Warehouse operators count stock by sending people up on lifts to read pallet labels. That is slow, blocks aisles and puts people at height. We need a quadcopter drone that flies along the racking, reads the labels and lands for a fresh battery. It flies among steel uprights, so brushing the racking must not at once cost a propeller.

We are a specialist maker and sell through dealers. They train the users, keep few spares and repair with hand tools. Warehouse staff change the battery several times an hour, without tools. Anyone nearby must be able to make the parked aircraft safe by hand.

The counting software fixes the computer: an 87 × 54 mm carrier board with holes 78 × 45 mm apart, taking 12 V and 15 W. Dealers ship batteries by air, which caps their energy. The air is dry and dusty, and floors carry splinters and strapping.

| Need | Target or limit |
|---|---|
| Volume | 300 a year |
| Payload, including computer, cameras, lamp, housing and rotor protection | 1 kg |
| Take-off mass | 3.6 kg at most |
| Flight time on one battery | 0.22 h (13 min) |
| Power in hover | 410 W at 22.2 V |
| Battery energy | 100 Wh at most |
| Width over everything | 1,000 mm at most |
| Hard landing | 600 N in all, up through the feet |
| Belly to floor, at the lowest point of a landing | 50 mm at least |
| Air temperature | 5 to 35 °C |
| Making cost | 2,800 euros, for a dealer price near 7,500 |

**Design reasoning**

**What an aisle flight asks**

1. **Loads.** I expect 3.25 kg, so each rotor hovers at 3.25 × 9.81 / 4 = 8 N. A hard landing puts 150 N into each leg and 600 / 3.25 = 185 m/s² on everything carried.

2. **Energy.** 410 W for 0.22 h is 90 Wh. A six-cell pack of 4.5 Ah holds 99.9 Wh: just under the air limit, with a tenth in reserve.

**Lift for 410 W**

3. **Large, slow propellers.** A 345 mm disc needs 48 W ideally for 8 N, and about 77 W at the shaft (0.16 N m at 4,600 rpm). Four take 308 W and the electronics about 30 W, which leaves 72 W for losses. At equal efficiency, 254 mm propellers would need 420 W at the shafts alone. Motors on a 650 mm diagonal leave 115 mm between neighbouring discs.

4. **Direct drive.** At 350 rpm/V the motor gives 0.027 N m per ampere. Hover takes 6 A, against a rating of 0.20 N m. The 0.35 N m peak takes 13 A from a 20 A drive and gives about 18 N a rotor: 72 N in all, twice the weight at 3.6 kg. A reducer would add only weight and wear. Two 4 × 9 × 4 mm ball bearings, shielded against dust, carry each shaft; its clip passes thrust to the lower one.

5. **Leaning rotors.** Turning each arm 3° about its axis adds 8 × sin 3° × 0.325 = 0.14 N m to the rotor's 0.16 N m of yaw torque, and costs under 0.2% of lift.

**Arms that don't ring in hover**

6. **Aluminium tube, 22 × 1.5 mm.** Hover excites the arms at 77 to 81 Hz. With 214 mm free and an estimated 0.30 kg at the end, this tube gives 108 N/mm and 95 Hz. A 1 mm aluminium wall gives 81 Hz, right in the band. A 1 mm carbon tube could match the stiffness and save about 40 g an arm. It loses on cost, and because the wall must also carry heat.

7. **Drives inside the arms.** Four drives in the centre would heat each other under the canopy. In the tube, two small heat sinks press each drive's heat into the wall, and the motor leads stay short.

8. **A sandwich for the roots.** Two 2 mm plates hold eight pairs of milled clamps, 30 mm apart along each arm. A landing lifts the outer clamp with 150 × 249 / 30 = 1,245 N, or 620 N a screw, against 1,500 N of preload. Dowels hold the clamps in line; a pin sets the lean.

**Battery changes and hard floors**

9. **Battery below, in from the tail.** On top, it would need the canopy off at every change. Below, it slides into a bay until a latch clicks. A groove keys it, and a short presence blade keeps it off until the latch has caught.

10. **Sprung legs.** On rigid legs, a touchdown at 0.5 m/s would load the arms (4 × 108 N/mm) to about 625 N, over the limit. Each leg therefore holds a 1.75 N/mm spring with 16.5 mm of travel. The four store 1.24 J, against 0.93 J from speed and weight. A greased O-ring damps them, and a rubber buffer takes the last 4 mm.

**Eyes, covers and leads**

11. **Sensors.** Label camera and lamp share a bracket in the nose. A stereo camera looks forward and down; a rangefinder and flow camera look down from the bay. The computer sits on a deck above the flight controller, which rides on silicone dampers.

12. **Separate guards.** Moulding the guard with the motor pod would save screws, but one broken hoop would then mean stripping the motor. Four screws from below free a guard.

13. **Power.** The battery feeds a board between the plates, with a fuse for each drive and converters for 12 V and 5 V. A plug with a pull loop beside the bay cuts all four drives. Supply and signal leads run inside the arms; antennas sit in plastic leg covers, outside the metal tubes.

**Making**

- Pod halves, guards and antenna covers, 1,200 of each a year, and propellers: moulded in glass-filled nylon. The pods' outer walls draft at least 1.5°, and edges where mould halves shut on each other lean 3°.
- Plates, deck, chin and nose bracket: laser-cut aluminium, the last two bent.
- Arms and legs: sawn tube, drilled in jigs. Two pin holes let one arm serve both rotor hands.
- Clamps: milled. Motor bases and bells: turned, then milled. Shafts: turned, hardened and ground.
- Battery bay, lead guides and canopy mounts: printed in nylon powder. The bay has openings on every side and would need a costly mould for 300 a year.
- Canopy: ABS sheet formed over one raised tool, then routed.
- Feet and drive holders: pressed rubber and silicone. Plungers and spring seats: turned acetal.
- Drive, power and light boards: etched and reflowed.
- Bought: motor stators and magnets, bearings, battery, computer, controller, cameras, connectors.

**Assembly and service**

1. Build each motor and plug it to its drive on the bench.
2. Slide drive, lead guide and motor onto the arm from its outer end. Push the leg through to line them up, close the pod and add the guard.
3. Fit power board and lower clamps to the lower plate, then clamp one arm at a time.
4. Hang the bay with its sensors; fit chin, upper plate, computer and nose, and plug the leads.
5. Fit canopy, propellers, battery and arming plug.

Propellers come off by two screws. Those screws stand 15 mm apart on anticlockwise rotors and 17 mm on clockwise ones, so a wrong propeller can't be fitted.

**Check against the brief**

- Volume, 300 a year: met; the processes suit it.
- Payload, 1 kg: to be tested. The units, canopy and guards listed take about 0.86 kg of it; the full 1 kg brings the aircraft to about 3.5 kg before cables.
- Mass, 3.6 kg: to be tested. The budget is 3.25 kg, but the pieces add up to nearer 3.4 kg before cables. Full payload leaves these 0.06 kg; any excess must come off the frame.
- Hover power, 410 W: missed on paper. It holds at 3.25 kg, but at 3.4 kg it is 380 × (3.4 / 3.25)^1.5 + 30 = 437 W. Propellers of 402 mm must replace the 345 mm ones: at 3.6 kg and equal efficiency, 380 × (3.6 / 3.25)^1.5 × 345 / 402 + 30 = 410 W, or 90 Wh a flight. They need motors rated above 0.21 N m, a narrower canopy that clears their tips and softer dampers; the frame must give up the added weight, and the width grows to about 952 mm.
- Flight time, 0.22 h: missed at the mass limit, where it would take 104 Wh. At 437 W it takes 96 of the battery's 99.9 Wh, which leaves almost no reserve.
- Battery energy: met, 99.9 Wh.
- Width: met, about 895 mm over the guards.
- Hard landing: to be tested. The arm sees about 83 MPa across its outer pin hole, but some 3 × 71 = 213 MPa at the hole's edge, against a yield of 240 MPa.
- Floor clearance, 50 mm: to be tested. It is 69 mm at rest and about 52 mm in a level landing with the legs hard on their stops (15 mm) and the arms bent (1.4 mm). If tolerances and the clamps' give use up those 2 mm, the legs must grow.
- Temperature: to be tested. The drives are estimated to run 22 K above the arm's wall at peak.
- Battery change without tools, and making safe by hand: met by latch and arming plug. How many changes the printed latch and the contacts last is still to be tested.
- Cost: not costed, which must happen before release. Aluminium tube, the formed canopy and printed low-volume pieces serve it.
- Computer: met. The deck's holes stand 78 × 45 mm apart, and 36 W at 12 V covers its 15 W and the lamp's 6 W.
- Dust and floor litter: to be tested. Bearings are shielded, but motors and the computer's fan are open.
- Hand-tool repair, few spares: propellers and guards unscrew, and one arm fits every corner; a motor change is to be tried.
- Reading labels: to be tested, once the lens's field and sharpness at the racking are worked out.

Weak spots:

- Brushing the racking: missed, as a ledge or an upright can still reach the blades. A guard bears a push of roughly 50 N. A square hit at about 1 m/s may bend it into the blades or break it. It must be strengthened until it takes 0.5 × 3.6 × 1² = 1.8 J without touching the blades, within the payload's last 0.14 kg.
- The hoop's top lies about 8.5 mm below the blades' tips, so a ledge just above it can reach them. The hoop must be raised and made taller, to cover the tips however far thrust lifts them.
- An upright can pass between two guards, where the wider propellers leave only 115 − 57 = 58 mm between their discs. A bow must bar each of these openings, low enough to stay out of the label camera's view and within the same 0.14 kg.
- The clamps' give may lower the arms' 95 Hz by a tenth, and a climb passes through that speed. The shaking must be measured there; if it is too strong, rotors and propellers need a finer balance than G 6.3.

The model that follows has none of these changes yet. Its release waits until they are made, hover power and the mass with full payload and cables are measured, and every test still open above is passed, with the guards run into a ledge and into a post, squarely and between two of them, at 1 m/s.

design.py (build123d, millimetres) builds the pieces and their assembly, and ends with product, the parts list, where each made piece names the folder of its shop programs. Its other words: bodies: what moves as one, the first standing still; joins: how the copies of a body hold; joints: a tree, each at 0 in the pose drawn; stops: copies that meet at the end of a range; springs: their two ends; cables: drawn only; order: each copy with the way it comes from, and how far; show: about six seconds of the product at work; bends: pressed aside as the other moves; limbs: a latch, tab or flap that bends as part of its piece; yearly: how many are made in a year; spec: the ratings, loads, sizes and flows of such a product; drives: what moves each axis; tools: tool points with their payload; balances: it walks, flies, swims or balances. Part 1 of 3:

FILE: design.py
"""Stock-counting quadcopter for warehouse aisles. The nose points to -x, z is up, the floor is z = 0."""

import functools
import math

from build123d import *


# Airframe
ARM_REACH = 325
ARM_Z = 155
ARM_TWIST = 3  # each arm is turned about its own axis, so that thrust adds to its rotor's yaw torque
# name, heading of the arm, sense of the rotor from above (1: anticlockwise), angle of the blades at rest
ARMS = [("front left", 225, 1, 41), ("rear left", 315, -1, 86), ("rear right", 45, 1, 100), ("front right", 135, -1, 158)]
M3_CLEAR, M3_INSERT, EDGE, LEAD_IN = 3.4, 4.0, 0.3, 0.5
LIMITER_D, LIMITER_BORE, LIMITER_HOLE = 4.5, 3.2, 4.45  # metal sleeves that take a screw's force through nylon

# Arms and root clamps
ARM_D, ARM_ROOT, ARM_TIP = 22, 70, 10
ARM_WALL = 1.5  # as stiff as a 1 mm carbon wall: the arm's first mode, over 90 Hz, lies above the rotors' 77 to 81 in hover
ARM_BORE = ARM_D - 2 * ARM_WALL
ARM_SEAT_D = ARM_D + 0.05
CLAMP_STATIONS = (76, 106)
CLAMP_W, CLAMP_H, CLAMP_T, CLAMP_GAP, CLAMP_PITCH = 36, 14, 10, 0.2, 28
ARM_PIN_D, ARM_PIN_L, ARM_PIN_HOLE = 3, 6, 3.1
DOWEL_D, DOWEL_L, DOWEL_PITCH = 2, 6, 17  # two in the lower plate for each clamp
GUIDE_D, GUIDE_BACK, GUIDE_FRONT, GUIDE_BORE, GUIDE_SLEEVE_D, GUIDE_GROOVE_H, GUIDE_TONGUE_W = ARM_BORE - 0.3, -8.5, 2, 12.3, 14.1, 7.2, 7  # in the arm's end

PLATE_T, PLATE_FRONT, PLATE_REAR, PLATE_HALF_W = 2, -88, 92, 46
PLATE_ARM_W, PLATE_ARM_END, PLATE_R = 38, 112, 4
LOWER_PLATE_Z, UPPER_PLATE_Z = ARM_Z - CLAMP_H - PLATE_T, ARM_Z + CLAMP_H
PLATE_TOP = UPPER_PLATE_Z + PLATE_T
WING_X, WING_L, WING_Y = 6, 68, 90  # the tabs that carry the canopy
# windows: x, y, length, width
LOWER_WINDOWS = [(-65, 0, 30, 48), (0, 0, 46, 40), (60, 0, 28, 38)]
UPPER_WINDOWS = [(-56, 0, 40, 52), (0, 0, 30, 22), (54, 0, 46, 48), (-16, 34, 24, 22), (-16, -34, 24, 22), (WING_X, 64, 46, 24), (WING_X, -64, 46, 24)]
SHEET_T = 1.5
DECK_FRONT, DECK_REAR, DECK_HALF_W, DECK_POST_L = -1, 91, 38, 30
DECK_POSTS = [(x, y) for x in (4, 86) for y in (-33, 33)]
DECK_Z = PLATE_TOP + DECK_POST_L
DECK_WINDOW = (45, 0, 60, 34)

# Motor pod, about the point where the motor's axis meets the arm's
POD_R, POD_FOOT_R, POD_WALL, POD_GAP, POD_TOP, POD_BOTTOM, DRAFT = 17, 14.5, 1.8, 0.15, 18, -19, 1.5
SHUT_OFF = 3  # the lean of edges along which a mould's halves shut on each other
POD_ROOF_T, POD_SOCKET_D, POD_SOCKET_Z, POD_SHAFT_HOLE = 2.5, 15.6, 7, 8
POD_ROOF = POD_TOP - POD_ROOF_T
LEAD_X, LEAD_WINDOW = 11.4, (12.4, 5.7)  # the motor's leads and their plug pass the roof here
EAR_R, EAR_ANGLES, EAR_D, EAR_TOP, EAR_SEAT = 21.5, (-104, -49, 49, 104), 9.6, 9, 6.3  # the guard's screws, put in from below
COLLAR_R, COLLAR_X = 13.2, -19
NOSE_X, NOSE_BACK, NOSE_W, NOSE_TOP, NOSE_BOTTOM = 24.5, 12, 15, 9, -26
POD_SCREW_Y, POD_BOSS_D, POD_SCREW_SEAT = 13.9, 6.4, -9
LEG_SCREW_Z, LEG_SCREW_SEAT, LEG_SCREW_TURN = -15.8, -14.3, -45  # turned out from under the arm
SMALL_PILOT, SMALL_CLEAR, LARGE_PILOT, LARGE_CLEAR = 1.7, 2.4, 2.3, 3.1  # for tapping screws 2.2 and 2.9
LENS_Z, LENS_W, LENS_H, LENS_T = -0.5, 9.2, 11.6, 2
LENS_WINDOW_W, LENS_WINDOW_H = LENS_W + 0.9, LENS_H + 0.3  # widest at the pod's joint
LIGHT_W, LIGHT_H, LIGHT_T, LIGHT_X, LENS_FLANGE_T = 10.6, 14.2, 1, 19.4, 2
SPIGOT_X, SPIGOT_L, SPIGOT_W, SPIGOT_H = 18.2, 5.6, 7.6, 5

# Motor: outrunner 3510, twelve slots and fourteen poles
MOTOR_Z = POD_TOP
MOTOR_D, MOTOR_PCD, BASE_D, BASE_T = 41, 25, 33.4, 5.5
BASE_TUBE_D, BASE_SHOULDER_D, BASE_H, BASE_BORE = 12, 14, 22.5, 7.6
BASE_WINDOW_R, BASE_WINDOW_W, BASE_WINDOW_ARC = 11.5, 7.8, 12
BUSH_D, BUSH_WALL, BUSH_L = 8, 1, 6  # it lines the window that the leads pass
STATOR_PIN_D, STATOR_PIN_L, STATOR_PIN_R, STATOR_PIN_TURN = 1.5, 12, 7.9, 45  # it clocks the stator
STATOR_D, STATOR_H, STATOR_Z, STATOR_TEETH, COIL_H = 35, 10, 9.5, 12, 16
RING_Z, RING_H, RING_BORE, MAGNETS, AIR_GAP = 6, 16.5, 39, 14, 0.3
BEARING_BORE, BEARING_D, BEARING_W, BEARING_RACE = 4, 9, 4, 5.6  # 684ZZ
BALL_D, BALL_PCD, BALL_PLAY, BEARING_RIM, SHIELD_STEP = 1.3, 6.4, 0.05, 7.4, 0.3
BEARING_SEAT = BEARING_D - 0.012  # N7
SHAFT_D = BEARING_BORE - 0.01  # g6: it slides through both inner rings by hand, so that the wave washer can preload them
CLIP_T, CLIP_GROOVE_D, CLIP_GROOVE_W, SHAFT_END = 0.6, 3.2, 0.65, 2  # DIN 6799
SHAFT_HEAD_D, SHAFT_HEAD_H, RELIEF_D, RELIEF_W = 6, 1.2, 3.7, 0.6
SHIM_T, WAVE_T = 0.2, 0.5  # under the lower bearing and over the upper one: the wave washer takes up the end play, the way the thrust does
WAVE_BORE, WAVE_STRIP, WAVE_FREE = 4.2, 0.1, 1.3  # three turns, crest to crest, so that it springs back when a push on the propeller flattens it
BELL_Z = RING_Z + RING_H
BELL_H, BELL_RIM_H, BELL_CROWN_D, BELL_LIP, BELL_LIP_BORE, BELL_CEILING = 6, 2.5, 33, 2, 36.6, 1
BELL_SPIGOT_D, BELL_SPIGOT_H, BELL_BORE, BELL_LIP_D = 7.98, 4, SHAFT_D - 0.02, RING_BORE - 0.04
BELL_VENTS, BELL_VENT_R, BELL_VENT_W, BELL_VENT_ARC = 6, 15.2, 4, 28
BELL_TOP = BELL_Z + BELL_H + BELL_SPIGOT_H
SHAFT_L = SHAFT_END + SHIM_T + BELL_TOP  # under its head

# Propeller 13.6 x 4.5: 8 N at 4,600 rpm in hover, 18 N at the motor's peak torque
# Each propeller and each rotor is balanced by itself to G 6.3 (ISO 21940); the metal and nylon taken off for that are left on
PROP_Z = MOTOR_Z + BELL_Z + BELL_H
PROP_HUB_D, PROP_HUB_H = 25, 12.5
PROP_BORE, PROP_CORE_D, PROP_SCREW_SEAT = 8, 7.6, 11.5  # reamed H7 and as moulded
PROP_SCREW_PITCH = {1: 15, -1: 17}  # by sense of rotation, so that a propeller can't be screwed to the wrong motor
BLADE_EDGE = 0.5  # the land on the round nose and on the tail, where the mould parts
BLADE_WALL, BLADE_BEVEL = 0.9, 0.5  # toward its tail the section thins to the least wall that fills, and a bevel takes it down to the land
BLADE_CAMBER = 0.04  # of the chord
# the section's thickness from tail to nose, as parts of the chord and of the greatest thickness
BLADE_FORM = [(0, 0), (0.37, 0.7), (0.68, 1), (0.87, 0.85), (0.96, 0.45), (1, 0)]
# radius, chord in plan, blade angle, thickness
BLADE = [(9, 12, 20, 3.8), (22, 19, 25, 3.5), (38, 28, 22, 3.1), (58, 33, 17, 2.8), (85, 31, 12, 2.4), (115, 26, 9, 2.0), (145, 19, 7, 1.7), (164, 13, 6, 1.5), (172.5, 6, 6, 1.3)]

# Guard
GUARD_SPOKES, GUARD_BAR_W, GUARD_HOOP_W, GUARD_BAR_H, GUARD_CORNER_R = (24, 74), 4.4, 5.6, 8, 26
GUARD_RING_R, GUARD_RING_H, GUARD_ROOT_H, GUARD_TIP_H = 19.1, 11.8, 11, 7.2
GUARD_WEB_R, GUARD_WEB_T, GUARD_BOSS_D, GUARD_BOSS_TOP, GUARD_PILOT_L = 30, 3, 7, 20, 8.5
GUARD_LINE = [(24, 15.2), (176, 21), (213.5, 39)]  # radius and height of root, knee and hoop

# Leg
LEG_D, LEG_WALL, LEG_TOP, LEG_END = 12, 1, POD_ROOF, -133
# The spring (1.75 N/mm) and a greased friction ring stop a touchdown at 0.5 m/s without thrust; a rubber buffer takes the last of the rise, to 1 m/s with thrust
LEG_PIN_D, LEG_PIN_Z, LEG_DROP, LEG_RISE, BUFFER_SQUEEZE = 2, -94, 2.5, 14, 4
PLUNGER_D, PLUNGER_TOP, PLUNGER_END, PLUNGER_SLOT_W = 9.7, -77, -152, 2.4
SPRING_D, SPRING_WIRE, SPRING_COILS, SPRING_FREE, SPRING_FITTED = 8.8, 1.1, 16, 43, 38
BUFFER_D, BUFFER_L, BUFFER_HOLE, BUFFER_DEPTH = 5, 15, 4.8, 5
BUFFER_Z = PLUNGER_TOP - BUFFER_DEPTH
SEAT_Z, SEAT_D, SEAT_H, SEAT_STEM_D = PLUNGER_TOP + SPRING_FITTED, 9.7, 12, 6
SEAT_STEM_L, SEAT_PIN_Z = SEAT_Z - BUFFER_Z - BUFFER_L - LEG_RISE + BUFFER_SQUEEZE, SEAT_Z + SEAT_H / 2
FRICTION_Z, FRICTION_BORE, FRICTION_CORD, FRICTION_GROOVE_D, FRICTION_GROOVE_W = -85, 7.1, 1.6, 7.2, 2.2  # an O-ring, squeezed 12%
GROOVE_Z, GROOVE_W, GROOVE_D = PLUNGER_END + 2.2, 2, 8.5  # for the foot's bead
FOOT_D, FOOT_NECK_D, FOOT_H, FOOT_PAD_H, FOOT_EDGE_R = 19, 15, 26, 10, 1
FOOT_Z = (FOOT_EDGE_R - ARM_Z + (FOOT_D / 2 - FOOT_EDGE_R) * math.sin(math.radians(ARM_TWIST))) / math.cos(math.radians(ARM_TWIST)) - FOOT_EDGE_R
COVER_TOP, COVER_END, COVER_TOP_X, COVER_END_X, COVER_W, COVER_DEPTH, COVER_WALL = NOSE_BOTTOM - 0.2, -98, 23, 13.5, 11.5, 8.5, 1.5
BAND_D, BAND_H, BAND_POCKET_X = 16, 8.5, 11.6  # the band round the leg at the cover's lower end
BAND_Z = COVER_END - 0.5
ANTENNA_L, ANTENNA_W, ANTENNA_T, ANTENNA_Z = 44, 4, 1, -60

# Boards
BOARD_T = 1.6
DRIVE_X, DRIVE_INNER, DRIVE_OUTER, DRIVE_W, DRIVE_TAB_W, HOLDER_L, HOLDER_BORE = -84, -73, 48, 18, 15.6, 4, 13.4
DRIVE_SUPPLY_X, DRIVE_WIRE_Y, DRIVE_SIGNAL_X, DRIVE_LIGHT_X, BRIDGE_X = -65, 2.6, -26, -18, 24
SINK_L, SINK_GAP, SINK_GROOVE_W, SINK_WEB, PAD_T = 16, 2.2, 6, 2, 2.5  # a heat sink on each side of the bridge, which its pad presses into the arm's bore
POWER_W, POWER_POST_L, POWER_HOLES = 84, 8, [(x, y) for x in (-33, 33) for y in (-16, 16)]
POWER_Z = LOWER_PLATE_Z + POWER_POST_L
POWER_TOP = POWER_Z + BOARD_T
SIGNAL_Y = 12  # the drives' signal sockets stand beside their XT30
POWER_SOCKETS = {"computer": (35, 1), "beacon": (35, -7.5)}  # upright, under the upper plate's rear window
EDGE_SOCKETS = {"controller": (4, 11), "lamp": (-9.5, 2)}  # x and number of poles; they open at the frame's right side
GH_PITCH, GH_ENDS, GH_H, GH_L = 1.25, 4.5, 4.3, 4.2  # JST GH
XT30, XT60, MR30 = (10.2, 5.2, 13, 5), (15.6, 8.2, 16, 7.2), (11.9, 5.2, 13, 3.5)  # width, height, length, pitch
XT30_PINS, XT60_PINS, MR30_PINS = (14.1, 1.9), (16.4, 2.7), (13.2, 1.9)  # behind the mouth, hole
MAIN_HEADINGS, PLUG_L, PLUG_NOSE = (180, 270), 9, 6  # battery, arming loop

# Battery and its bay
BATTERY_X, BATTERY_L, BATTERY_W, BATTERY_H, BATTERY_Z = -23, 132, 76, 40, 86.5
BAY_FRONT, BAY_REAR, BAY_WALL, BAY_PLAY, BAY_FLOOR_Z, BAY_RAIL_Y = -31, 76, 2, 0.5, 81.5, 33.5  # walls and runners
BAY_HALF_W, BAY_TOP = BATTERY_W / 2 + BAY_PLAY + BAY_WALL, BATTERY_Z + BATTERY_H + BAY_PLAY + BAY_WALL
BAY_POSTS, BAY_SCREW_GRIP, BAY_WELL_D = [(x, y) for x in (-7, 66) for y in (-30, 30)], 4, 6.4
LIMITER_HEAD_D, LIMITER_HEAD_T = 7, 1  # the bay's limiters have a head, which bears on the plate round the clinch nut's hole
LATCH_ROOT, LATCH_X, LATCH_END, LATCH_W, LATCH_T, LATCH_BITE, LATCH_SWING = 46, 84, 106, 28, 3, 2, 5.5
CATCH_STEP, CATCH_BITE = 3.5, 3.5  # a second, taller step of the barb holds a pack that isn't quite home
KEY_Z, KEY_W, KEY_DEPTH, KEY_RIB_L, KEY_L = BATTERY_Z + 35, 3, 1.5, 29, 103  # a rib in the bay and a groove in the pack's right side, which is closed at its rear
CENTRING_PLAY, CENTRING_L, CENTRING_RAMP, CENTRING_H = 0.2, 14, 14, 5  # ribs that line the pack up before it meets the blades
LATCH_TOP = BATTERY_Z - BAY_PLAY
LATCH_Z = LATCH_TOP - LATCH_T
STIRRUP_X, STIRRUP_END, STIRRUP_T, STIRRUP_GAP = 70, 82, 4.5, 3.7  # the latch's stop
FLOW_LEAD, RANGER_LEAD = (62, BAY_HALF_W + 3, 96), (-17, BAY_HALF_W + 3, 100)  # where clips hold the belly sensors' leads
FLOW_LEAD_D, RANGER_LEAD_D = 3.5, 3
CONTACT_Z, CONTACT_W, CONTACT_H, CONTACT_PITCH, BLADE_L = 116, 28, 10, 38, 9
BLADES = [(-8, BLADE_L), (0, CATCH_STEP), (8, BLADE_L)]  # y and length; the pack switches on only with the short one in, and then the latch has it
ARMING_X, ARMING_Y, ARMING_Z, ARMING_PLUG_L, ARMING_LOOP_D, ARMING_WIRE_D = 52, -53, 97, 15, 21, 3.4
RECEIVER_X, RECEIVER_Z, RECEIVER_SIZE = 46, 116, (34, 7, 20)
BEACON_AT = (83, -28)

# Sensors
CHIN_T, CHIN_FOOT, CHIN_L, CHIN_ANGLE, CHIN_REAR = 1, (-39, 85), 68, 45, -21
CHIN_SCREWS = [(-27, 94), (-27, 122)]
STEREO_S, STEREO_SIZE, STEREO_PITCH, STEREO_LEAD_Y = 36, (108, 24.5, 12.5), 50, -15
STEREO_LEAD_SLOT = (20, 12)  # in the chin, behind the camera: its lead's USB plug passes here
RANGER_X, FLOW_X, DOWN_PITCH, DOWN_Z, DOWN_H, DOWN_EAR_T = -19, 6, 50, 80, 7.5, 2
BRACKET_T, BRACKET_POST_L, BRACKET_FRONT, BRACKET_REAR, BRACKET_HALF_W = 3, 10, -88, -36, 39
BRACKET_POSTS = [(x, y) for x in (-80, -43) for y in (-34, 34)]
BRACKET_Z = PLATE_TOP + BRACKET_POST_L
BRACKET_TOP = BRACKET_Z + BRACKET_T
BRACKET_WINDOW = (-52, -16, 22, 20)
CAMERA_X, CAMERA_Y, CAMERA_SIZE, CAMERA_PITCH, CAMERA_PORT_Z = -51, 14, 29, 20, 22
USB_A, USB_MICRO, USB_BODY, USB_Y = (12, 4.5, 8.5), (12.2, 1.8, 5), (16, 8, 20), 14  # width, height, length
LAMP_TAB_X, LAMP_Y, LAMP_Z, LAMP_D, LAMP_STEM, LAMP_L, LAMP_TAB_W = -96, -18, 195, 24, 33, 39, 34
LAMP_THREAD, LAMP_TAIL, THIN_NUT_T = 8, 9, 4
DAMPERS = [(x, y) for x in (-22, 22) for y in (-14, 14)]  # hollow balls of 0.6 N/mm: the controller rides at 37 Hz, half the rotors' speed in hover
DAMPER_H, DAMPER_D, DAMPER_WALL, DAMPER_NECK_D, DAMPER_BARB_D = 8, 10, 0.7, 5, 6.4
CONTROLLER_SIZE, CONTROLLER_LUG_T, CONTROLLER_PORT = (58, 40, 16), 1.5, 8.4
CONTROLLER_BASE = PLATE_TOP + DAMPER_H
COMPUTER_X, COMPUTER_L, COMPUTER_W, COMPUTER_LEG = 45.5, 87, 54, 6
COMPUTER_HOLES = [(x, y) for x in (-39, 39) for y in (-22.5, 22.5)]

# Canopy: rings from rim to crown, each with its blend and its points from nose to tail
CANOPY_WALL = 1.2  # at the least
CANOPY_RINGS = [
    (0.0, [(-176, 0, 112), (-150, 54, 112), (-92, 100, 112), (-25, 109, 112), (45, 113, 112), (110, 109, 112), (165, 81, 112), (197, 34, 112), (203, 0, 112)]),
    (0.5, [(-150, 0, 165), (-132, 48, 166), (-86, 96, 170), (-24, 103, 174), (44, 108, 182), (107, 101, 183), (156, 74, 178), (182, 31, 175), (187, 0, 175)]),
    (0.5, [(-147, 0, 175), (-128, 45, 175), (-83, 90, 179), (-23, 94, 190), (43, 96, 197), (103, 87, 197), (150, 62, 200), (175, 27, 198), (179, 0, 198)]),
    (0.15, [(-144, 0, 184), (-125, 43, 184), (-80, 84, 187), (-22, 88, 206), (42, 88, 231), (98, 72, 231), (143, 50, 225), (167, 22, 222), (171, 0, 222)]),
    (0.5, [(-138, 0, 232), (-121, 30, 231), (-76, 52, 231), (-18, 58, 245), (40, 54, 258), (86, 45, 255), (120, 33, 246), (137, 15, 241), (141, 0, 241)]),
    (0.5, [(-80, 0, 245), (-72, 16, 246), (-46, 28, 254), (-8, 34, 264), (38, 33, 271), (70, 28, 268), (90, 20, 264), (100, 9, 261), (102, 0, 260)]),
    (0.5, [(-14, 0, 270), (-11, 8, 270), (-2, 15, 271), (16, 19, 273), (38, 19, 274), (55, 16, 274), (66, 11, 273), (72, 5, 273), (73, 0, 273)]),
    (0.0, [(24, 0, 275), (25, 2, 275), (28, 4, 275), (33, 6, 275), (39, 6, 275), (44, 5, 275), (48, 4, 275), (50, 2, 275), (51, 0, 275)]),
]
# trim lines from the side: x, z, corner radius
CANOPY_MOUTH = [(-172, 140, 0), (-127, 187, 25), (-80, 184, 40), (-42, 182, 17), (-42, 221, 20), (-100, 219, 60), (-172, 218, 0)]
CANOPY_RIM = [(-190, 143, 0), (-151, 143, 8), (-122, 176, 20), (-84, 176, 14), (-62, 117, 20), (28, 150, 120), (84, 154, 10), (97, 181, 9), (140, 178, 14), (151, 152, 10), (215, 152, 0)]
MOUNT_SCREWS, MOUNT_Y, MOUNT_H = (-20, 32), 84, 9

UP, DOWN = (Align.CENTER, Align.CENTER, Align.MIN), (Align.CENTER, Align.CENTER, Align.MAX)


def polar(r, angle):
    return r * math.cos(math.radians(angle)), r * math.sin(math.radians(angle))


def outline(corners):
    """A flat outline through corners (x, y, radius)."""
    with BuildSketch() as sketch:
        Polygon(*[c[:2] for c in corners], align=None)
        for x, y, radius in corners:
            if radius:
                fillet(sketch.vertices().sort_by_distance((x, y, 0))[0], radius)
    return sketch.sketch


def turned(*profile):
    """A solid about z through points (diameter, z)."""
    with BuildPart() as part:
        with BuildSketch(Plane.XZ):
            Polygon(*[(d / 2, z) for d, z in profile], align=None)
        revolve(axis=Axis.Z)
    return part.part


def ring(bore, outside, z0, z1):
    return turned((bore, z0), (outside, z0), (outside, z1), (bore, z1))


def drafted(x0, x1, width, z0, z1, draft=DRAFT, radius=0.0):
    """A block that is x0 to x1 by width at z0 and narrows toward z1."""
    with BuildPart() as part:
        for z, less in ((z0, 0), (z1, abs(z1 - z0) * math.tan(math.radians(draft)))):
            with BuildSketch(Plane.XY.offset(z)):
                with Locations(((x0 + x1) / 2, 0)):
                    size = x1 - x0 - 2 * less, width - 2 * less
                    RectangleRounded(*size, radius) if radius else Rectangle(*size)
        loft(ruled=True)
    return part.part


def post(d, z0, z1, draft=1.0):
    """A round boss or core that is d across at z0 and narrows toward z1."""
    return turned((0, z0), (d, z0), (d - 2 * abs(z1 - z0) * math.tan(math.radians(draft)), z1), (0, z1))


def rod(d, start, end):
    way = Vector(end) - Vector(start)
    return Solid.make_cylinder(d / 2, way.length, Plane(start, z_dir=way))


def drilled(at, way, d, depth):
    return rod(d, Vector(at) - Vector(way), Vector(at) + Vector(way) * depth)


def block(x0, x1, y0, y1, z0, z1):
    return Solid.make_box(x1 - x0, y1 - y0, z1 - z0, Plane((x0, y0, z0)))


def windows(rows):
    with BuildSketch() as sketch:
        for x, y, length, width in rows:
            with Locations((x, y)):
                RectangleRounded(length, width, PLATE_R)
    return sketch.sketch


def kidneys(count, radius, width, arc):
    with BuildSketch() as sketch:
        for k in range(count):
            SlotArc(Edge.make_circle(radius, start_angle=360 * k / count - arc / 2, end_angle=360 * k / count + arc / 2), width)
    return sketch.sketch


# ---------------------------------------------------------------- centre frame

CLAMP_SCREWS, CLAMP_DOWELS = ([tuple(Vector(r, s * pitch / 2).rotate(Axis.Z, arm[1]))[:2] for arm in ARMS for r in CLAMP_STATIONS for s in (-1, 1)] for pitch in (CLAMP_PITCH, DOWEL_PITCH))
MOUNT_POINTS = [(x, side * MOUNT_Y) for side in (-1, 1) for x in MOUNT_SCREWS]
MOTOR_HOLES = [polar(MOTOR_PCD / 2, a) for a in (45, 135, 225, 315)]
GUARD_HOLES = [polar(EAR_R, a) for a in EAR_ANGLES]


def plate_outline(wings):
    with BuildSketch() as sketch:
        with Locations(((PLATE_FRONT + PLATE_REAR) / 2, 0)):
            Rectangle(PLATE_REAR - PLATE_FRONT, 2 * PLATE_HALF_W)
        for angle in (45, 135):
            Rectangle(2 * PLATE_ARM_END, PLATE_ARM_W, rotation=angle)
        if wings:
            with Locations((WING_X, 0)):
                Rectangle(WING_L, 2 * WING_Y)
        fillet(sketch.vertices(), 2)
    return sketch.sketch


def make_lower_plate():
    with BuildPart() as part:
        with BuildSketch():
            add(plate_outline(wings=False))
            add(windows(LOWER_WINDOWS), mode=Mode.SUBTRACT)
            with Locations(CLAMP_SCREWS):
                Circle(M3_CLEAR / 2, mode=Mode.SUBTRACT)
            with Locations(CLAMP_DOWELS):
                Circle(DOWEL_D / 2, mode=Mode.SUBTRACT)
            with Locations(POWER_HOLES + BAY_POSTS):
                Circle(4.2 / 2, mode=Mode.SUBTRACT)  # self-clinching standoffs and nuts M3
            with Locations(BEACON_AT):
                Circle(8.2 / 2, mode=Mode.SUBTRACT)
        extrude(amount=PLATE_T)
    return part.part


def make_upper_plate():
    with BuildPart() as part:
        with BuildSketch():
            add(plate_outline(wings=True))
            add(windows(UPPER_WINDOWS), mode=Mode.SUBTRACT)
            with Locations(CLAMP_SCREWS + DECK_POSTS + BRACKET_POSTS + MOUNT_POINTS):
                Circle(M3_CLEAR / 2, mode=Mode.SUBTRACT)
            with Locations(DAMPERS):
                Circle(DAMPER_NECK_D / 2, mode=Mode.SUBTRACT)
        extrude(amount=PLATE_T)
    return part.part


def make_deck():
    with BuildPart() as part:
        with BuildSketch():
            with Locations(((DECK_FRONT + DECK_REAR) / 2, 0)):
                RectangleRounded(DECK_REAR - DECK_FRONT, 2 * DECK_HALF_W, PLATE_R)
            add(windows([DECK_WINDOW]), mode=Mode.SUBTRACT)
            with Locations(DECK_POSTS + [(COMPUTER_X + x, y) for x, y in COMPUTER_HOLES]):
                Circle(M3_CLEAR / 2, mode=Mode.SUBTRACT)
        extrude(amount=SHEET_T)
    return part.part


def clamp_section():
    """Half a clamp, seen along the arm: the tube's axis is the origin."""
    with BuildSketch() as sketch:
        with Locations((0, -(CLAMP_H + CLAMP_GAP) / 2)):
            Rectangle(CLAMP_W, CLAMP_H - CLAMP_GAP)
        Circle(ARM_SEAT_D / 2, mode=Mode.SUBTRACT)
        fillet(sketch.vertices(), 0.5)
    return sketch.sketch


def clamp_half(holes):
    with BuildPart() as part:
        extrude(Plane.YZ * clamp_section(), amount=CLAMP_T / 2, both=True)
        for y, d in holes:
            with Locations((0, y)):
                Hole(d / 2)
    return part.part


LOWER_CLAMP_HOLES = [(0, ARM_PIN_D)] + [(s * pitch / 2, d) for pitch, d in ((CLAMP_PITCH, M3_CLEAR), (DOWEL_PITCH, DOWEL_D + 0.1)) for s in (-1, 1)]


def make_lower_clamp():
    return clamp_half(LOWER_CLAMP_HOLES)


def make_upper_clamp():
    return clamp_half([(s * CLAMP_PITCH / 2, 3) for s in (-1, 1)])


def arm_holes():
    """Place on the tube, way in, diameter, depth. The two pin holes set the twist, one for each hand of rotor; the leg passes through both walls."""
    pins = [(r - ARM_REACH, Vector(0, 0, 1).rotate(Axis.X, -twist), ARM_PIN_HOLE, ARM_D / 2) for r, twist in zip(CLAMP_STATIONS, (ARM_TWIST, -ARM_TWIST))]
    holes = pins + [(0, Vector(0, 0, 1), LEG_D + 0.1, ARM_D + 5)]
    return [(Vector(x, 0, 0) - way * ARM_D / 2, way, d, depth) for x, way, d, depth in holes]


def make_arm():
    with BuildPart() as part:
        with BuildSketch(Plane.YZ.offset(ARM_ROOT - ARM_REACH)):
            Circle(ARM_D / 2)
            Circle(ARM_BORE / 2, mode=Mode.SUBTRACT)
        extrude(amount=ARM_REACH - ARM_ROOT + ARM_TIP)
        chamfer(part.edges().filter_by(GeomType.CIRCLE).group_by(SortBy.RADIUS)[0], LEAD_IN)
        for hole in arm_holes():
            add(drilled(*hole), mode=Mode.SUBTRACT)
    return part.part


def make_lead_guide():
    """It fills the arm's end round the leg, and its two grooves keep the leads out of the leg's way. A tongue stops it on the tube."""
    with BuildPart() as barrel:
        add(rod(GUIDE_D, (GUIDE_BACK, 0, 0), (ARM_TIP, 0, 0)))
        chamfer(barrel.edges().group_by(Axis.X)[0], LEAD_IN)
    with BuildPart() as part:
        add(block(GUIDE_BACK, GUIDE_FRONT, -ARM_D, ARM_D, -ARM_D, ARM_D))
        with GridLocations(0, GUIDE_SLEEVE_D + ARM_D, 1, 2):
            Box(2 * ARM_D, ARM_D, GUIDE_GROOVE_H, mode=Mode.SUBTRACT)
        Cylinder(GUIDE_SLEEVE_D / 2, ARM_D)
        add(block(0, ARM_TIP, -GUIDE_TONGUE_W / 2, GUIDE_TONGUE_W / 2, -ARM_D, 2.5 - GUIDE_D / 2))
        add(barrel.part, mode=Mode.INTERSECT)
        add(block(ARM_TIP, ARM_TIP + 1.2, -GUIDE_TONGUE_W / 2, GUIDE_TONGUE_W / 2, 0.3 - ARM_D / 2, 2.5 - GUIDE_D / 2))
        Hole(GUIDE_BORE / 2)
    return part.part


# ---------------------------------------------------------------- motor pods


POD_HALVES = {1: (POD_TOP, POD_R - 0.5, NOSE_TOP), -1: (POD_BOTTOM, POD_FOOT_R, NOSE_BOTTOM)}  # end of the body, its radius there, end of the nose


def pod_outside(side):
    """Half a pod, above (1) or below (-1) the arm's axis: round body, nose for the light, collar for the tube, and on the upper half the guard's ears."""
    joint, (body_end, end_r, nose_end) = side * POD_GAP, POD_HALVES[side]
    with BuildPart() as part:
        add(turned((0, joint), (2 * POD_R, joint), (2 * end_r, body_end), (0, body_end)))
        add(drafted(NOSE_BACK, NOSE_X, NOSE_W, joint, nose_end, radius=2))
        fillet(part.edges().filter_by(lambda e: abs(e.center().Z - nose_end) < 1e-6 and e.center().X > POD_R + 2), 0.8)
        add(rod(2 * COLLAR_R, (COLLAR_X, 0, 0), (-8, 0, 0)) & drafted(COLLAR_X, 0, 2 * POD_R, joint, side * POD_R))
        for angle in EAR_ANGLES if side > 0 else ():
            add(Rot(0, 0, angle) * drafted(POD_R / 2, EAR_R + EAR_D / 2, EAR_D, joint, EAR_TOP, radius=EAR_D / 2 - 0.6))
    return part.part


def lens_window(side, end=NOSE_X + 1):
    return drafted(NOSE_X - POD_WALL - 1, end, LENS_WINDOW_W, 0, LENS_Z + side * LENS_WINDOW_H / 2, draft=SHUT_OFF)


def pod_shell(side, body_wall):
    joint, (body_end, end_r, nose_end) = side * POD_GAP, POD_HALVES[side]
    inner_end, inner_r = body_end - side * body_wall, end_r - POD_WALL + (POD_R - end_r) * body_wall / abs(body_end)
    with BuildPart() as part:
        add(pod_outside(side))
        add(turned((0, 0), (2 * (POD_R - POD_WALL), 0), (2 * inner_r, inner_end), (0, inner_end)), mode=Mode.SUBTRACT)
        add(drafted(NOSE_BACK + POD_WALL, NOSE_X - POD_WALL, NOSE_W - 2 * POD_WALL, 0, nose_end - side * POD_WALL), mode=Mode.SUBTRACT)
        add(drafted(NOSE_BACK - 3, NOSE_X - 6, NOSE_W - 2 * POD_WALL, 0, side * min(abs(inner_end), abs(nose_end) - POD_WALL)), mode=Mode.SUBTRACT)
        for y in (-1, 1):  # ribs behind the light board
            with Locations((0, y * (NOSE_W / 2 - POD_WALL - 0.3), 0)):
                add(drafted(LIGHT_X - 1.7, LIGHT_X - 0.05, 2.4, nose_end - side, joint, draft=0.5))
        add(lens_window(side), mode=Mode.SUBTRACT)
    return part.part


def arm_seat(start=2 * COLLAR_X):
    return rod(ARM_SEAT_D, (start, 0, 0), (ARM_TIP + 0.1, 0, 0))


def make_pod_top():
    with BuildPart() as part:
        add(pod_shell(1, POD_ROOF_T))
        add(drafted(-1.1, 1.1, 2 * POD_SCREW_Y, POD_ROOF + 1, POD_GAP, draft=0.7))
        with GridLocations(0, 2 * POD_SCREW_Y - 1.4, 1, 2):
            add(post(POD_BOSS_D, POD_ROOF + 1, POD_GAP, draft=0.7))
        add(post(POD_SOCKET_D, POD_ROOF + 1, POD_SOCKET_Z))  # the leg's end pilots this half on the other
        add(arm_seat(), mode=Mode.SUBTRACT)
        add(post(LEG_D + 0.4, 0, LEG_TOP, draft=0.5), mode=Mode.SUBTRACT)
        Hole(POD_SHAFT_HOLE / 2)
        with GridLocations(0, 2 * POD_SCREW_Y, 1, 2):
            add(post(LARGE_PILOT + 0.1, 0, POD_ROOF - 2, draft=0.5), mode=Mode.SUBTRACT)
        with Locations(MOTOR_HOLES):
            add(post(6.2, 0, POD_ROOF, draft=0.6), mode=Mode.SUBTRACT)
            Hole(LIMITER_HOLE / 2)
        with Locations(GUARD_HOLES):
            add(post(POD_BOSS_D, 0, EAR_SEAT), mode=Mode.SUBTRACT)
            Hole(LARGE_CLEAR / 2)
        with BuildSketch(Plane.XY.offset(POD_ROOF)):
            with Locations((LEAD_X, 0)):
                SlotOverall(*LEAD_WINDOW, rotation=90)
        extrude(amount=POD_ROOF_T, mode=Mode.SUBTRACT)
    return part.part


def leg_screw_pilot():
    """Place, way in, diameter and depth of the hole for the screw that holds the leg."""
    return (*polar(LEG_SCREW_SEAT, LEG_SCREW_TURN), LEG_SCREW_Z), (*polar(1, LEG_SCREW_TURN), 0), SMALL_PILOT, -LEG_SCREW_SEAT - LEG_D / 2 + 2


def pod_openings():
    """What opens downward: the screws' wells and seat, the mouth of the leg's socket and the hole for the cover's spigot."""
    with BuildPart() as part:
        with GridLocations(0, 2 * POD_SCREW_Y, 1, 2):
            add(post(POD_BOSS_D, POD_BOTTOM - 1, POD_SCREW_SEAT))
        add(post(LEG_D + 0.25, POD_BOTTOM - 0.1, -5, draft=0.5))
        add(Rot(0, 0, LEG_SCREW_TURN) * drafted(LEG_SCREW_SEAT - 4, LEG_SCREW_SEAT + 0.04, 5, POD_BOTTOM - 0.1, LEG_SCREW_Z + 2.4, draft=0.6))
        add(turned((0, POD_BOTTOM), (LEG_D + 1.2, POD_BOTTOM), (LEG_D, POD_BOTTOM + 0.6), (0, POD_BOTTOM + 0.6)))
        add(drafted(SPIGOT_X - SPIGOT_L / 2 - 0.15, SPIGOT_X + SPIGOT_L / 2 + 0.15, SPIGOT_W + 0.3, NOSE_BOTTOM, NOSE_BOTTOM + POD_WALL + 0.1))
    return part.part


def pod_bottom_moulding():
    floor = POD_BOTTOM + 1
    with BuildPart() as part:
        add(pod_shell(-1, 2))
        add(post(LEG_D + 4, floor, -5))
        add(Rot(0, 0, LEG_SCREW_TURN) * drafted(LEG_SCREW_SEAT + 0.3, -LEG_D / 2, 4.4, floor, -9, draft=1))
        with GridLocations(0, 2 * POD_SCREW_Y, 1, 2):
            add(post(POD_BOSS_D + 0.3, -POD_GAP, POD_SCREW_SEAT))
        for y in (-POD_SCREW_Y, POD_SCREW_Y):  # walls of the screws' wells, and the bosses' inner sides
            add(Pos(0, y, 0) * (post(POD_BOSS_D + 3, floor, POD_SCREW_SEAT + 2) + post(POD_BOSS_D + 0.8, POD_SCREW_SEAT, -POD_GAP)) & turned((0, 0), (2 * POD_R - 1, 0), (2 * POD_FOOT_R - 1, POD_BOTTOM), (0, POD_BOTTOM)))
        with GridLocations(0, 2 * POD_SCREW_Y, 1, 2):
            add(post(LARGE_CLEAR + 0.2, 0, POD_SCREW_SEAT - 0.1, draft=0.7), mode=Mode.SUBTRACT)
        for y in (-1, 1):  # ledges under lens and light board
            with Locations((0, y * (NOSE_W / 2 - POD_WALL - 0.3), 0)):
                add(drafted(LIGHT_X - 1, NOSE_X - POD_WALL + 0.3, 2.2, NOSE_BOTTOM + 1, LENS_Z - LIGHT_H / 2 - 0.05, draft=0.5))
        add(arm_seat(), mode=Mode.SUBTRACT)
        add(pod_openings(), mode=Mode.SUBTRACT)
    return part.part


def make_pod_bottom():
    with BuildPart() as part:
        add(pod_bottom_moulding())
        add(drilled(*leg_screw_pilot()), mode=Mode.SUBTRACT)
    return part.part


def make_lens():
    """Its back lies on z = 0 and it shines along z."""
    with BuildPart() as part:
        add(drafted(-LIGHT_H / 2, LIGHT_H / 2, LIGHT_W, 0, LENS_FLANGE_T, radius=0.5))
        add(drafted(-LENS_H / 2, LENS_H / 2, LENS_W, LENS_FLANGE_T, LENS_FLANGE_T + LENS_T, radius=0.6))
        fillet(part.edges().group_by(Axis.Z)[-1], 0.4)
        add(drafted(-5.2, 5.2, 7.4, 0, LENS_FLANGE_T - 0.1, radius=0.5), mode=Mode.SUBTRACT)
    return part.part


def make_light_board():
    with BuildPart() as part:
        with BuildSketch():
            RectangleRounded(LIGHT_H, LIGHT_W, 0.5)
        extrude(amount=LIGHT_T)
    return part.part


def make_drive_board():
    with BuildPart() as part:
        with BuildSketch():
            with Locations((DRIVE_OUTER, 0)):
                Rectangle(DRIVE_OUTER - DRIVE_INNER - HOLDER_L, DRIVE_W, align=(Align.MAX, Align.CENTER))
                Rectangle(DRIVE_OUTER - DRIVE_INNER, DRIVE_TAB_W, align=(Align.MAX, Align.CENTER))
            with Locations([(DRIVE_SUPPLY_X, s * DRIVE_WIRE_Y) for s in (-1, 1)]):
                Circle(1.6 / 2, mode=Mode.SUBTRACT)
            with Locations((DRIVE_OUTER - MR30_PINS[0], 0)), GridLocations(0, MR30[3], 1, 3):
                Circle(MR30_PINS[1] / 2, mode=Mode.SUBTRACT)
        extrude(amount=BOARD_T)
    return part.part


def sink_section():
    """About the arm's axis: a flat for the pad, a round back for the bore, and a groove for the thin leads."""
    flat = BOARD_T / 2 + SINK_GAP
    with BuildSketch() as sketch:
        Circle(ARM_BORE / 2)
        with Locations((0, flat)):
            Rectangle(ARM_D, ARM_D, align=(Align.CENTER, Align.MIN), mode=Mode.INTERSECT)
        with Locations((0, flat + SINK_WEB)):
            Rectangle(SINK_GROOVE_W, ARM_D, align=(Align.CENTER, Align.MIN), mode=Mode.SUBTRACT)
        fillet(sketch.vertices(), 0.5)
    return sketch.sketch


def make_heat_sink():
    with BuildPart() as part:
        extrude(Plane.YZ * sink_section(), amount=SINK_L / 2, both=True)
    return part.part


def make_drive_holder():
    """A rubber ring whose bead grips the arm's bore: one carries the drive board's inner end, and another is the grommet at the arm's root."""
    d = ARM_BORE + 0.8
    with BuildPart() as part:
        add(turned((HOLDER_BORE, 0), (d - 1.6, 0), (d, 1.2), (d, HOLDER_L - 1.2), (d - 1.6, HOLDER_L), (HOLDER_BORE, HOLDER_L)))
        Box(BOARD_T - 0.3, DRIVE_TAB_W, 3 * HOLDER_L, mode=Mode.SUBTRACT)
    return part.part


# ---------------------------------------------------------------- motor and propeller


def make_motor_base():
    seat, top, e = BEARING_SEAT, BASE_H, EDGE
    with BuildPart() as part:
        add(turned((seat + 2 * e, 0), (BASE_D - 2 * e, 0), (BASE_D, e), (BASE_D, BASE_T - e), (BASE_D - 2 * e, BASE_T), (BASE_SHOULDER_D, BASE_T), (BASE_SHOULDER_D, STATOR_Z),
                   (BASE_TUBE_D, STATOR_Z), (BASE_TUBE_D, top - e), (BASE_TUBE_D - 2 * e, top), (seat + 2 * e, top), (seat, top - e), (seat, top - BEARING_W),
                   (BASE_BORE, top - BEARING_W), (BASE_BORE, BEARING_W), (seat, BEARING_W), (seat, e)))
        extrude(kidneys(4, BASE_WINDOW_R, BASE_WINDOW_W, BASE_WINDOW_ARC), amount=BASE_T, mode=Mode.SUBTRACT)
        with Locations(MOTOR_HOLES):
            Hole(3 / 2)
        with Locations(polar(STATOR_PIN_R, STATOR_PIN_TURN)):
            Hole(STATOR_PIN_D / 2)
    return part.part


def make_lead_bush():
    return ring(BUSH_D - 2 * BUSH_WALL, BUSH_D, 0, BUSH_L)


def make_stator():
    with BuildPart() as part:
        with BuildSketch():
            Circle(STATOR_D / 2)
            Circle(STATOR_D / 2 - 1.1, mode=Mode.SUBTRACT)
            with PolarLocations(STATOR_D / 2, STATOR_TEETH, 180 / STATOR_TEETH):
                Rectangle(4, 1.8, mode=Mode.SUBTRACT)
            with PolarLocations(12.4, STATOR_TEETH):
                Rectangle(9, 2.4)
            Circle(8.8)
            Circle(BASE_TUBE_D / 2 + 0.02, mode=Mode.SUBTRACT)
            with PolarLocations(STATOR_PIN_R + 0.2, 1, STATOR_PIN_TURN):
                Rectangle(STATOR_PIN_D + 0.5, STATOR_PIN_D + 0.1, mode=Mode.SUBTRACT)
        extrude(amount=STATOR_H)
    return part.part


def make_winding():
    """Twelve coils and the ring of their connections, about the stator's middle."""
    with BuildPart() as coil:
        for x, width in ((9.3, 4.4), (15.8, 7.4)):
            with BuildSketch(Plane.YZ.offset(x)):
                RectangleRounded(width, COIL_H - (7.4 - width), width / 2 - 0.8)
        loft(ruled=True)
        Box(40, 2.5, STATOR_H + 0.1, mode=Mode.SUBTRACT)
    with BuildPart() as part:
        add(turned((19.4, -7.4), (22.4, -7.4), (22.4, -6), (19.4, -6)))
        with PolarLocations(0, STATOR_TEETH):
            add(coil.part)
    return part.part


def make_magnet_ring():
    with BuildPart() as part:
        add(turned((RING_BORE, 0), (MOTOR_D - 0.6, 0), (MOTOR_D, 0.3), (MOTOR_D, RING_H), (RING_BORE, RING_H)))
        with BuildSketch(Plane.XY.offset(STATOR_Z - RING_Z - 0.5)):
            with PolarLocations(RING_BORE / 2 - 1, MAGNETS):
                Rectangle(2.2, 6.4)
            Circle(STATOR_D / 2 + AIR_GAP, mode=Mode.SUBTRACT)
        extrude(amount=STATOR_H + 1)
    return part.part


def bell(sense):
    """z = 0 lies on the magnet ring's rim."""
    lip, top = BELL_LIP_D, BELL_H + BELL_SPIGOT_H
    with BuildPart() as part:
        add(turned((BELL_BORE, WAVE_T), (BEARING_RACE, WAVE_T), (BEARING_RACE, BELL_CEILING), (BELL_LIP_BORE, BELL_CEILING), (BELL_LIP_BORE, -BELL_LIP), (lip - 0.6, -BELL_LIP), (lip, 0.3 - BELL_LIP),
                   (lip, 0), (MOTOR_D, 0), (MOTOR_D, BELL_RIM_H), (BELL_CROWN_D, BELL_H - 0.5), (PROP_HUB_D, BELL_H), (BELL_SPIGOT_D, BELL_H), (BELL_SPIGOT_D, top - 0.5),
                   (BELL_SPIGOT_D - 1, top), (BELL_BORE + 0.6, top), (BELL_BORE, top - 0.3)))
        extrude(kidneys(BELL_VENTS, BELL_VENT_R, BELL_VENT_W, BELL_VENT_ARC), amount=BELL_H, mode=Mode.SUBTRACT)
        with GridLocations(PROP_SCREW_PITCH[sense], 0, 2, 1):
            Hole(3 / 2)
    return part.part


def make_bell():
    return bell(1)


def make_clockwise_bell():
    return bell(-1)


def make_shaft():
    """It is pressed into the bell up to its head, and slides in the bearings. The head takes the thrust, and the clip at the other end passes it to the lower bearing."""
    d, groove, relief, top = SHAFT_D, SHAFT_END - CLIP_GROOVE_W, SHAFT_L - RELIEF_W, SHAFT_L + SHAFT_HEAD_H
    return turned((0, 0), (d - 2 * EDGE, 0), (d, EDGE), (d, groove), (CLIP_GROOVE_D, groove), (CLIP_GROOVE_D, SHAFT_END), (d, SHAFT_END), (d, relief), (RELIEF_D, relief), (RELIEF_D, SHAFT_L),
                  (SHAFT_HEAD_D, SHAFT_L), (SHAFT_HEAD_D, top), (0, top))


def chord_line(r, chord, angle, hand):
    """Trailing and leading edge of a blade's section."""
    half = Vector(0, hand * chord / 2, chord / 2 * math.tan(math.radians(angle)))
    middle = Vector(r, 0, PROP_HUB_H / 2 - 0.5)
    return middle - half, middle + half


def blade_curve(r, chord, angle, hand, side=0, thickness=0.0):
    """The edges of a section's back (1), cambered middle (0) or face (-1), from tail to nose."""
    tail, nose = chord_line(r, chord, angle, hand)
    at = lambda s, t: tail + (nose - tail) * s + Vector(0, 0, side * t / 2 + 4 * s * (1 - s) * BLADE_CAMBER * chord)
    knee, (*form, _) = BLADE_BEVEL / chord, BLADE_FORM
    points = [at(knee + (1 - knee) * s, BLADE_WALL + (thickness - BLADE_WALL) * rise) for s, rise in form] + [at(1, BLADE_EDGE)]
    return [Edge.make_line(at(0, BLADE_EDGE), points[0]), Edge.make_spline(points, parameters=[math.asin(0.995 * s) for s, _ in BLADE_FORM])]


def propeller_moulding(hand):
    sections = []
    for r, chord, angle, thickness in BLADE:
        back, face = (blade_curve(r, chord, angle, hand, side, thickness) for side in (1, -1))
        sections.append(Wire([*back, Edge.make_line(back[1] @ 1, face[1] @ 1), *face[::-1], Edge.make_line(face[0] @ 0, back[0] @ 0)]))
    with BuildPart() as part:
        add(turned((0, 0), (PROP_HUB_D - 0.2, 0), (PROP_HUB_D, PROP_HUB_H / 2 - 0.5), (PROP_HUB_D - 0.2, PROP_HUB_H), (0, PROP_HUB_H)))
        fillet(part.edges().group_by(Axis.Z)[-1], 1.2)
        with PolarLocations(0, 2):
            add(Solid.make_loft(sections))
        with BuildPart(mode=Mode.SUBTRACT):  # the hub is cored from below
            add(post(PROP_HUB_D - 4, 0, PROP_HUB_H - 2.5))
            add(post(PROP_BORE + 4, PROP_HUB_H, 0), mode=Mode.SUBTRACT)
            add(drafted(-PROP_HUB_D / 2, PROP_HUB_D / 2, LIMITER_D + 3, PROP_HUB_H, 0, draft=1), mode=Mode.SUBTRACT)
        add(turned((0, 0), (PROP_BORE + 0.8, 0), (PROP_CORE_D, 0.6), (PROP_CORE_D - 0.3, PROP_HUB_H - 2.5), (0, PROP_HUB_H - 2.5)), mode=Mode.SUBTRACT)
        with Locations((0, 0, PROP_HUB_H)), GridLocations(PROP_SCREW_PITCH[hand], 0, 2, 1):
            CounterBoreHole(LIMITER_HOLE / 2, 6.2 / 2, PROP_HUB_H - PROP_SCREW_SEAT)
    return part.part


def propeller(hand):
    with BuildPart() as part:
        add(propeller_moulding(hand))
        Hole(PROP_BORE / 2)
    return part.part


def make_anticlockwise_propeller():
    return propeller(1)


def make_clockwise_propeller():
    return propeller(-1)


# ---------------------------------------------------------------- guard


def guard_height(r):
    root, knee, hoop = GUARD_LINE
    (r0, z0), (r1, z1) = (root, knee) if r < knee[0] else (knee, hoop)
    return z0 + (z1 - z0) * max(r - r0, 0) / (r1 - r0)


def guard_bar(x, y, heading, height, width=GUARD_BAR_W):
    """The section of a bar that passes (x, y) on that heading."""
    plane = Plane((x, y, guard_height(math.hypot(x, y))), x_dir=(0, 0, 1), z_dir=(*polar(1, heading), 0))
    with BuildSketch() as sketch:
        SlotOverall(height, width)
    return plane * sketch.face()

def make_guard():
    """Its fork slides onto the pod's ears from outside, under the motor, and has four screws of its own."""
    (root, level), (knee, _), (hoop, _) = GUARD_LINE
    inner, outer = GUARD_SPOKES
    lag = math.degrees(math.asin(GUARD_CORNER_R / (hoop - GUARD_CORNER_R)))
    corner = Vector(polar(hoop - GUARD_CORNER_R, outer - lag))
    spoke = [(GUARD_RING_R, GUARD_ROOT_H), (root, GUARD_ROOT_H), (knee, GUARD_BAR_H)]
    with BuildPart() as part:
        revolve(guard_bar(0, -GUARD_RING_R, 0, GUARD_RING_H), Axis.Z, 180)
        for side in (-1, 1):
            extrude(guard_bar(0, side * GUARD_RING_R, 0, GUARD_RING_H), amount=GUARD_HOLES[0][0], dir=(1, 0, 0))
        with BuildSketch(Plane.XZ.rotated((0, 0, -outer))):  # a web between the spokes' roots
            with Locations(((GUARD_RING_R + GUARD_WEB_R) / 2, level)):
                SlotOverall(GUARD_WEB_R - GUARD_RING_R, GUARD_WEB_T)
        revolve(axis=Axis.Z, revolution_arc=2 * outer)
        loft([guard_bar(*polar(hoop, a), 90 + a, GUARD_BAR_H, GUARD_HOOP_W) for a in ((outer - lag) * k / 8 for k in range(-8, 9))])
        for side in (-1, 1):
            loft([guard_bar(*polar(r, side * inner), side * inner, h) for r, h in spoke + [(hoop, GUARD_TIP_H)]], ruled=True)
            loft([guard_bar(*polar(r, side * outer), side * outer, h) for r, h in spoke + [(corner.length * math.cos(math.radians(lag)), GUARD_BAR_H)]], ruled=True)
            turns = [outer + 90 - (90 + lag) * k / 6 for k in range(7)]
            points = [corner + Vector(polar(GUARD_CORNER_R, a)) for a in turns]
            widths = [GUARD_BAR_W + (GUARD_HOOP_W - GUARD_BAR_W) * k / 6 for k in range(7)]
            loft([guard_bar(p.X, side * p.Y, side * (a - 90), GUARD_BAR_H, w) for p, a, w in zip(points, turns, widths)])
        with Locations(GUARD_HOLES):
            add(turned((0, EAR_TOP), (GUARD_BOSS_D - 0.3, EAR_TOP), (GUARD_BOSS_D, level), (GUARD_BOSS_D - 0.3, GUARD_BOSS_TOP), (0, GUARD_BOSS_TOP)))
            add(post(LARGE_PILOT + 0.15, EAR_TOP, EAR_TOP + GUARD_PILOT_L, draft=0.5), mode=Mode.SUBTRACT)
    return part.part


# ---------------------------------------------------------------- legs


def leg_holes():
    """Place on the tube, way in, diameter, depth: for the pod's screw, and the pins of spring seat and plunger."""
    return [((*polar(-LEG_D / 2, LEG_SCREW_TURN), LEG_SCREW_Z), (*polar(1, LEG_SCREW_TURN), 0), SMALL_CLEAR, 3),
            *[((0, LEG_D / 2, z), (0, -1, 0), LEG_PIN_D, LEG_D + 2) for z in (SEAT_PIN_Z, LEG_PIN_Z)]]


def make_leg():
    """Its lead-ins: outside at the top for arm and pod, inside at the bottom for the friction ring."""
    bore = LEG_D - 2 * LEG_WALL
    with BuildPart() as part:
        add(turned((bore, LEG_END + LEAD_IN), (bore + 2 * LEAD_IN, LEG_END), (LEG_D, LEG_END), (LEG_D, LEG_TOP - LEAD_IN), (LEG_D - 2 * LEAD_IN, LEG_TOP), (bore, LEG_TOP)))
        for hole in leg_holes():
            add(drilled(*hole), mode=Mode.SUBTRACT)
    return part.part


def seat_hole():
    """Place, way in, diameter and depth of the hole for the pin that keeps the seat in the leg."""
    return (0, SEAT_D / 2, SEAT_PIN_Z - SEAT_Z), (0, -1, 0), LEG_PIN_D + 0.1, SEAT_D + 2


def make_spring_seat():
    """The spring bears on z = 0, and the buffer meets the stem."""
    tip = -SEAT_STEM_L
    with BuildPart() as part:
        add(turned((0, tip), (SEAT_STEM_D - 1, tip), (SEAT_STEM_D, tip + 0.5), (SEAT_STEM_D, 0), (SEAT_D, 0), (SEAT_D, SEAT_H - 0.5), (SEAT_D - 1, SEAT_H), (0, SEAT_H)))
        add(drilled(*seat_hole()), mode=Mode.SUBTRACT)
    return part.part


def make_leg_buffer():
    with BuildPart() as part:
        Cylinder(BUFFER_D / 2, BUFFER_L, align=UP)
    return part.part


def make_leg_spring():
    return turned((SPRING_D - 2 * SPRING_WIRE, 0), (SPRING_D, 0), (SPRING_D, SPRING_FITTED), (SPRING_D - 2 * SPRING_WIRE, SPRING_FITTED))


def plunger_slot():
    """Its upper end meets the pin at full drop. The lower one stays 1 mm clear of it, so that a landing goes through rubber."""
    with BuildSketch() as sketch:
        with Locations((0, LEG_PIN_Z + (LEG_DROP - LEG_RISE - 1) / 2)):
            SlotOverall(LEG_DROP + LEG_RISE + 1 + LEG_PIN_D, PLUNGER_SLOT_W, rotation=90)
    return sketch.sketch


def make_plunger():
    d = PLUNGER_D
    with BuildPart() as part:
        add(turned((0, PLUNGER_END), (d - 1, PLUNGER_END), (d, PLUNGER_END + 0.5), (d, PLUNGER_TOP - 0.5), (d - 1, PLUNGER_TOP), (BUFFER_HOLE, PLUNGER_TOP), (BUFFER_HOLE, BUFFER_Z), (0, BUFFER_Z)))
        add(ring(FRICTION_GROOVE_D, d + 1, FRICTION_Z - FRICTION_GROOVE_W / 2, FRICTION_Z + FRICTION_GROOVE_W / 2), mode=Mode.SUBTRACT)
        add(ring(GROOVE_D, d + 1, GROOVE_Z, GROOVE_Z + GROOVE_W), mode=Mode.SUBTRACT)
        extrude(Plane.XZ * plunger_slot(), amount=d, both=True, mode=Mode.SUBTRACT)
    return part.part


def make_foot():
    """Its sole lies on z = 0; a bead in its bore snaps into the plunger's groove, and its shoulder meets the leg at full rise. Its neck rides over the leg's end as a boot."""
    bore, seat, skirt, bead = PLUNGER_D - 0.3, PLUNGER_END - FOOT_Z, LEG_END - LEG_RISE - FOOT_Z, GROOVE_Z - FOOT_Z
    with BuildPart() as part:
        add(turned((0, 0), (FOOT_D, 0), (FOOT_D, FOOT_PAD_H), (FOOT_NECK_D + 0.6, FOOT_PAD_H + 2), (FOOT_NECK_D, FOOT_H), (LEG_D + 0.9, FOOT_H), (LEG_D + 0.5, skirt), (bore + 0.8, skirt), (bore, skirt - 0.4),
                   (bore, bead + GROOVE_W), (GROOVE_D, bead + GROOVE_W / 2), (GROOVE_D, bead + 0.4), (bore, bead), (bore, seat + 0.4), (bore - 0.8, seat), (0, seat)))
        fillet(part.edges().filter_by(GeomType.CIRCLE).group_by(Axis.Z)[0], FOOT_EDGE_R)
    return part.part


COVER_LEAN = math.degrees(math.atan((COVER_TOP_X - COVER_END_X) / (COVER_TOP - COVER_END)))


def cover_face(z):
    return COVER_END_X + (z - COVER_END) * math.tan(math.radians(COVER_LEAN))


def cover_body(z0, z1, wall):
    """The channel between two heights; with a wall, the room inside it."""
    sections = []
    for z, lean in ((z0, 0.15), (z1, -0.15)):
        x, w, r = cover_face(z) - wall, COVER_W / 2 - wall, 3 - wall
        back = x - COVER_DEPTH
        tilt = Plane((x, 0, z + lean), x_dir=(COVER_DEPTH, 0, lean), z_dir=(-lean, 0, COVER_DEPTH))
        sections.append(tilt * outline([(back - x, -w, 0), (0, 0.3 - w, r), (0, w - 0.3, r), (back - x, w, 0)]).face())
    with BuildPart() as part:
        loft(sections, ruled=True)
    return part.part


SPIGOT = Pos(SPIGOT_X, 0, COVER_TOP + SPIGOT_H / 2 - 0.5) * Plane.YZ.location * Rot(0, 0, 90)


def cover_hollow():
    """What opens toward the leg: the antenna's room, the way up for its lead and the seat on the tube."""
    with BuildPart() as part:
        add(cover_body(BAND_Z + BAND_H + 1.5, COVER_TOP - 2, COVER_WALL))
        add(SPIGOT * drafted(-SPIGOT_H - 1, SPIGOT_H, SPIGOT_W - 2.6, -SPIGOT_L / 2 - 3, SPIGOT_L / 2 - COVER_WALL, draft=SHUT_OFF))
        add(rod(LEG_D + 0.05, (0, 0, BAND_Z + BAND_H - 1), (0, 0, COVER_TOP)))
    return part.part


def band_bore():
    """What opens downward: the band's bore, and a pocket that cores the cover's foot."""
    with BuildPart() as part:
        add(post(LEG_D + 0.25, BAND_Z, BAND_Z + BAND_H, draft=0.5))
        add(drafted(0, BAND_POCKET_X, COVER_W - 4, BAND_Z, BAND_Z + BAND_H, draft=1))
    return part.part


def band_hole():
    """Place, way in, diameter and depth of the hole for the leg's pin, which holds the cover too."""
    return (0, BAND_D / 2, LEG_PIN_Z), (0, -1, 0), LEG_PIN_D + 0.1, BAND_D + 2
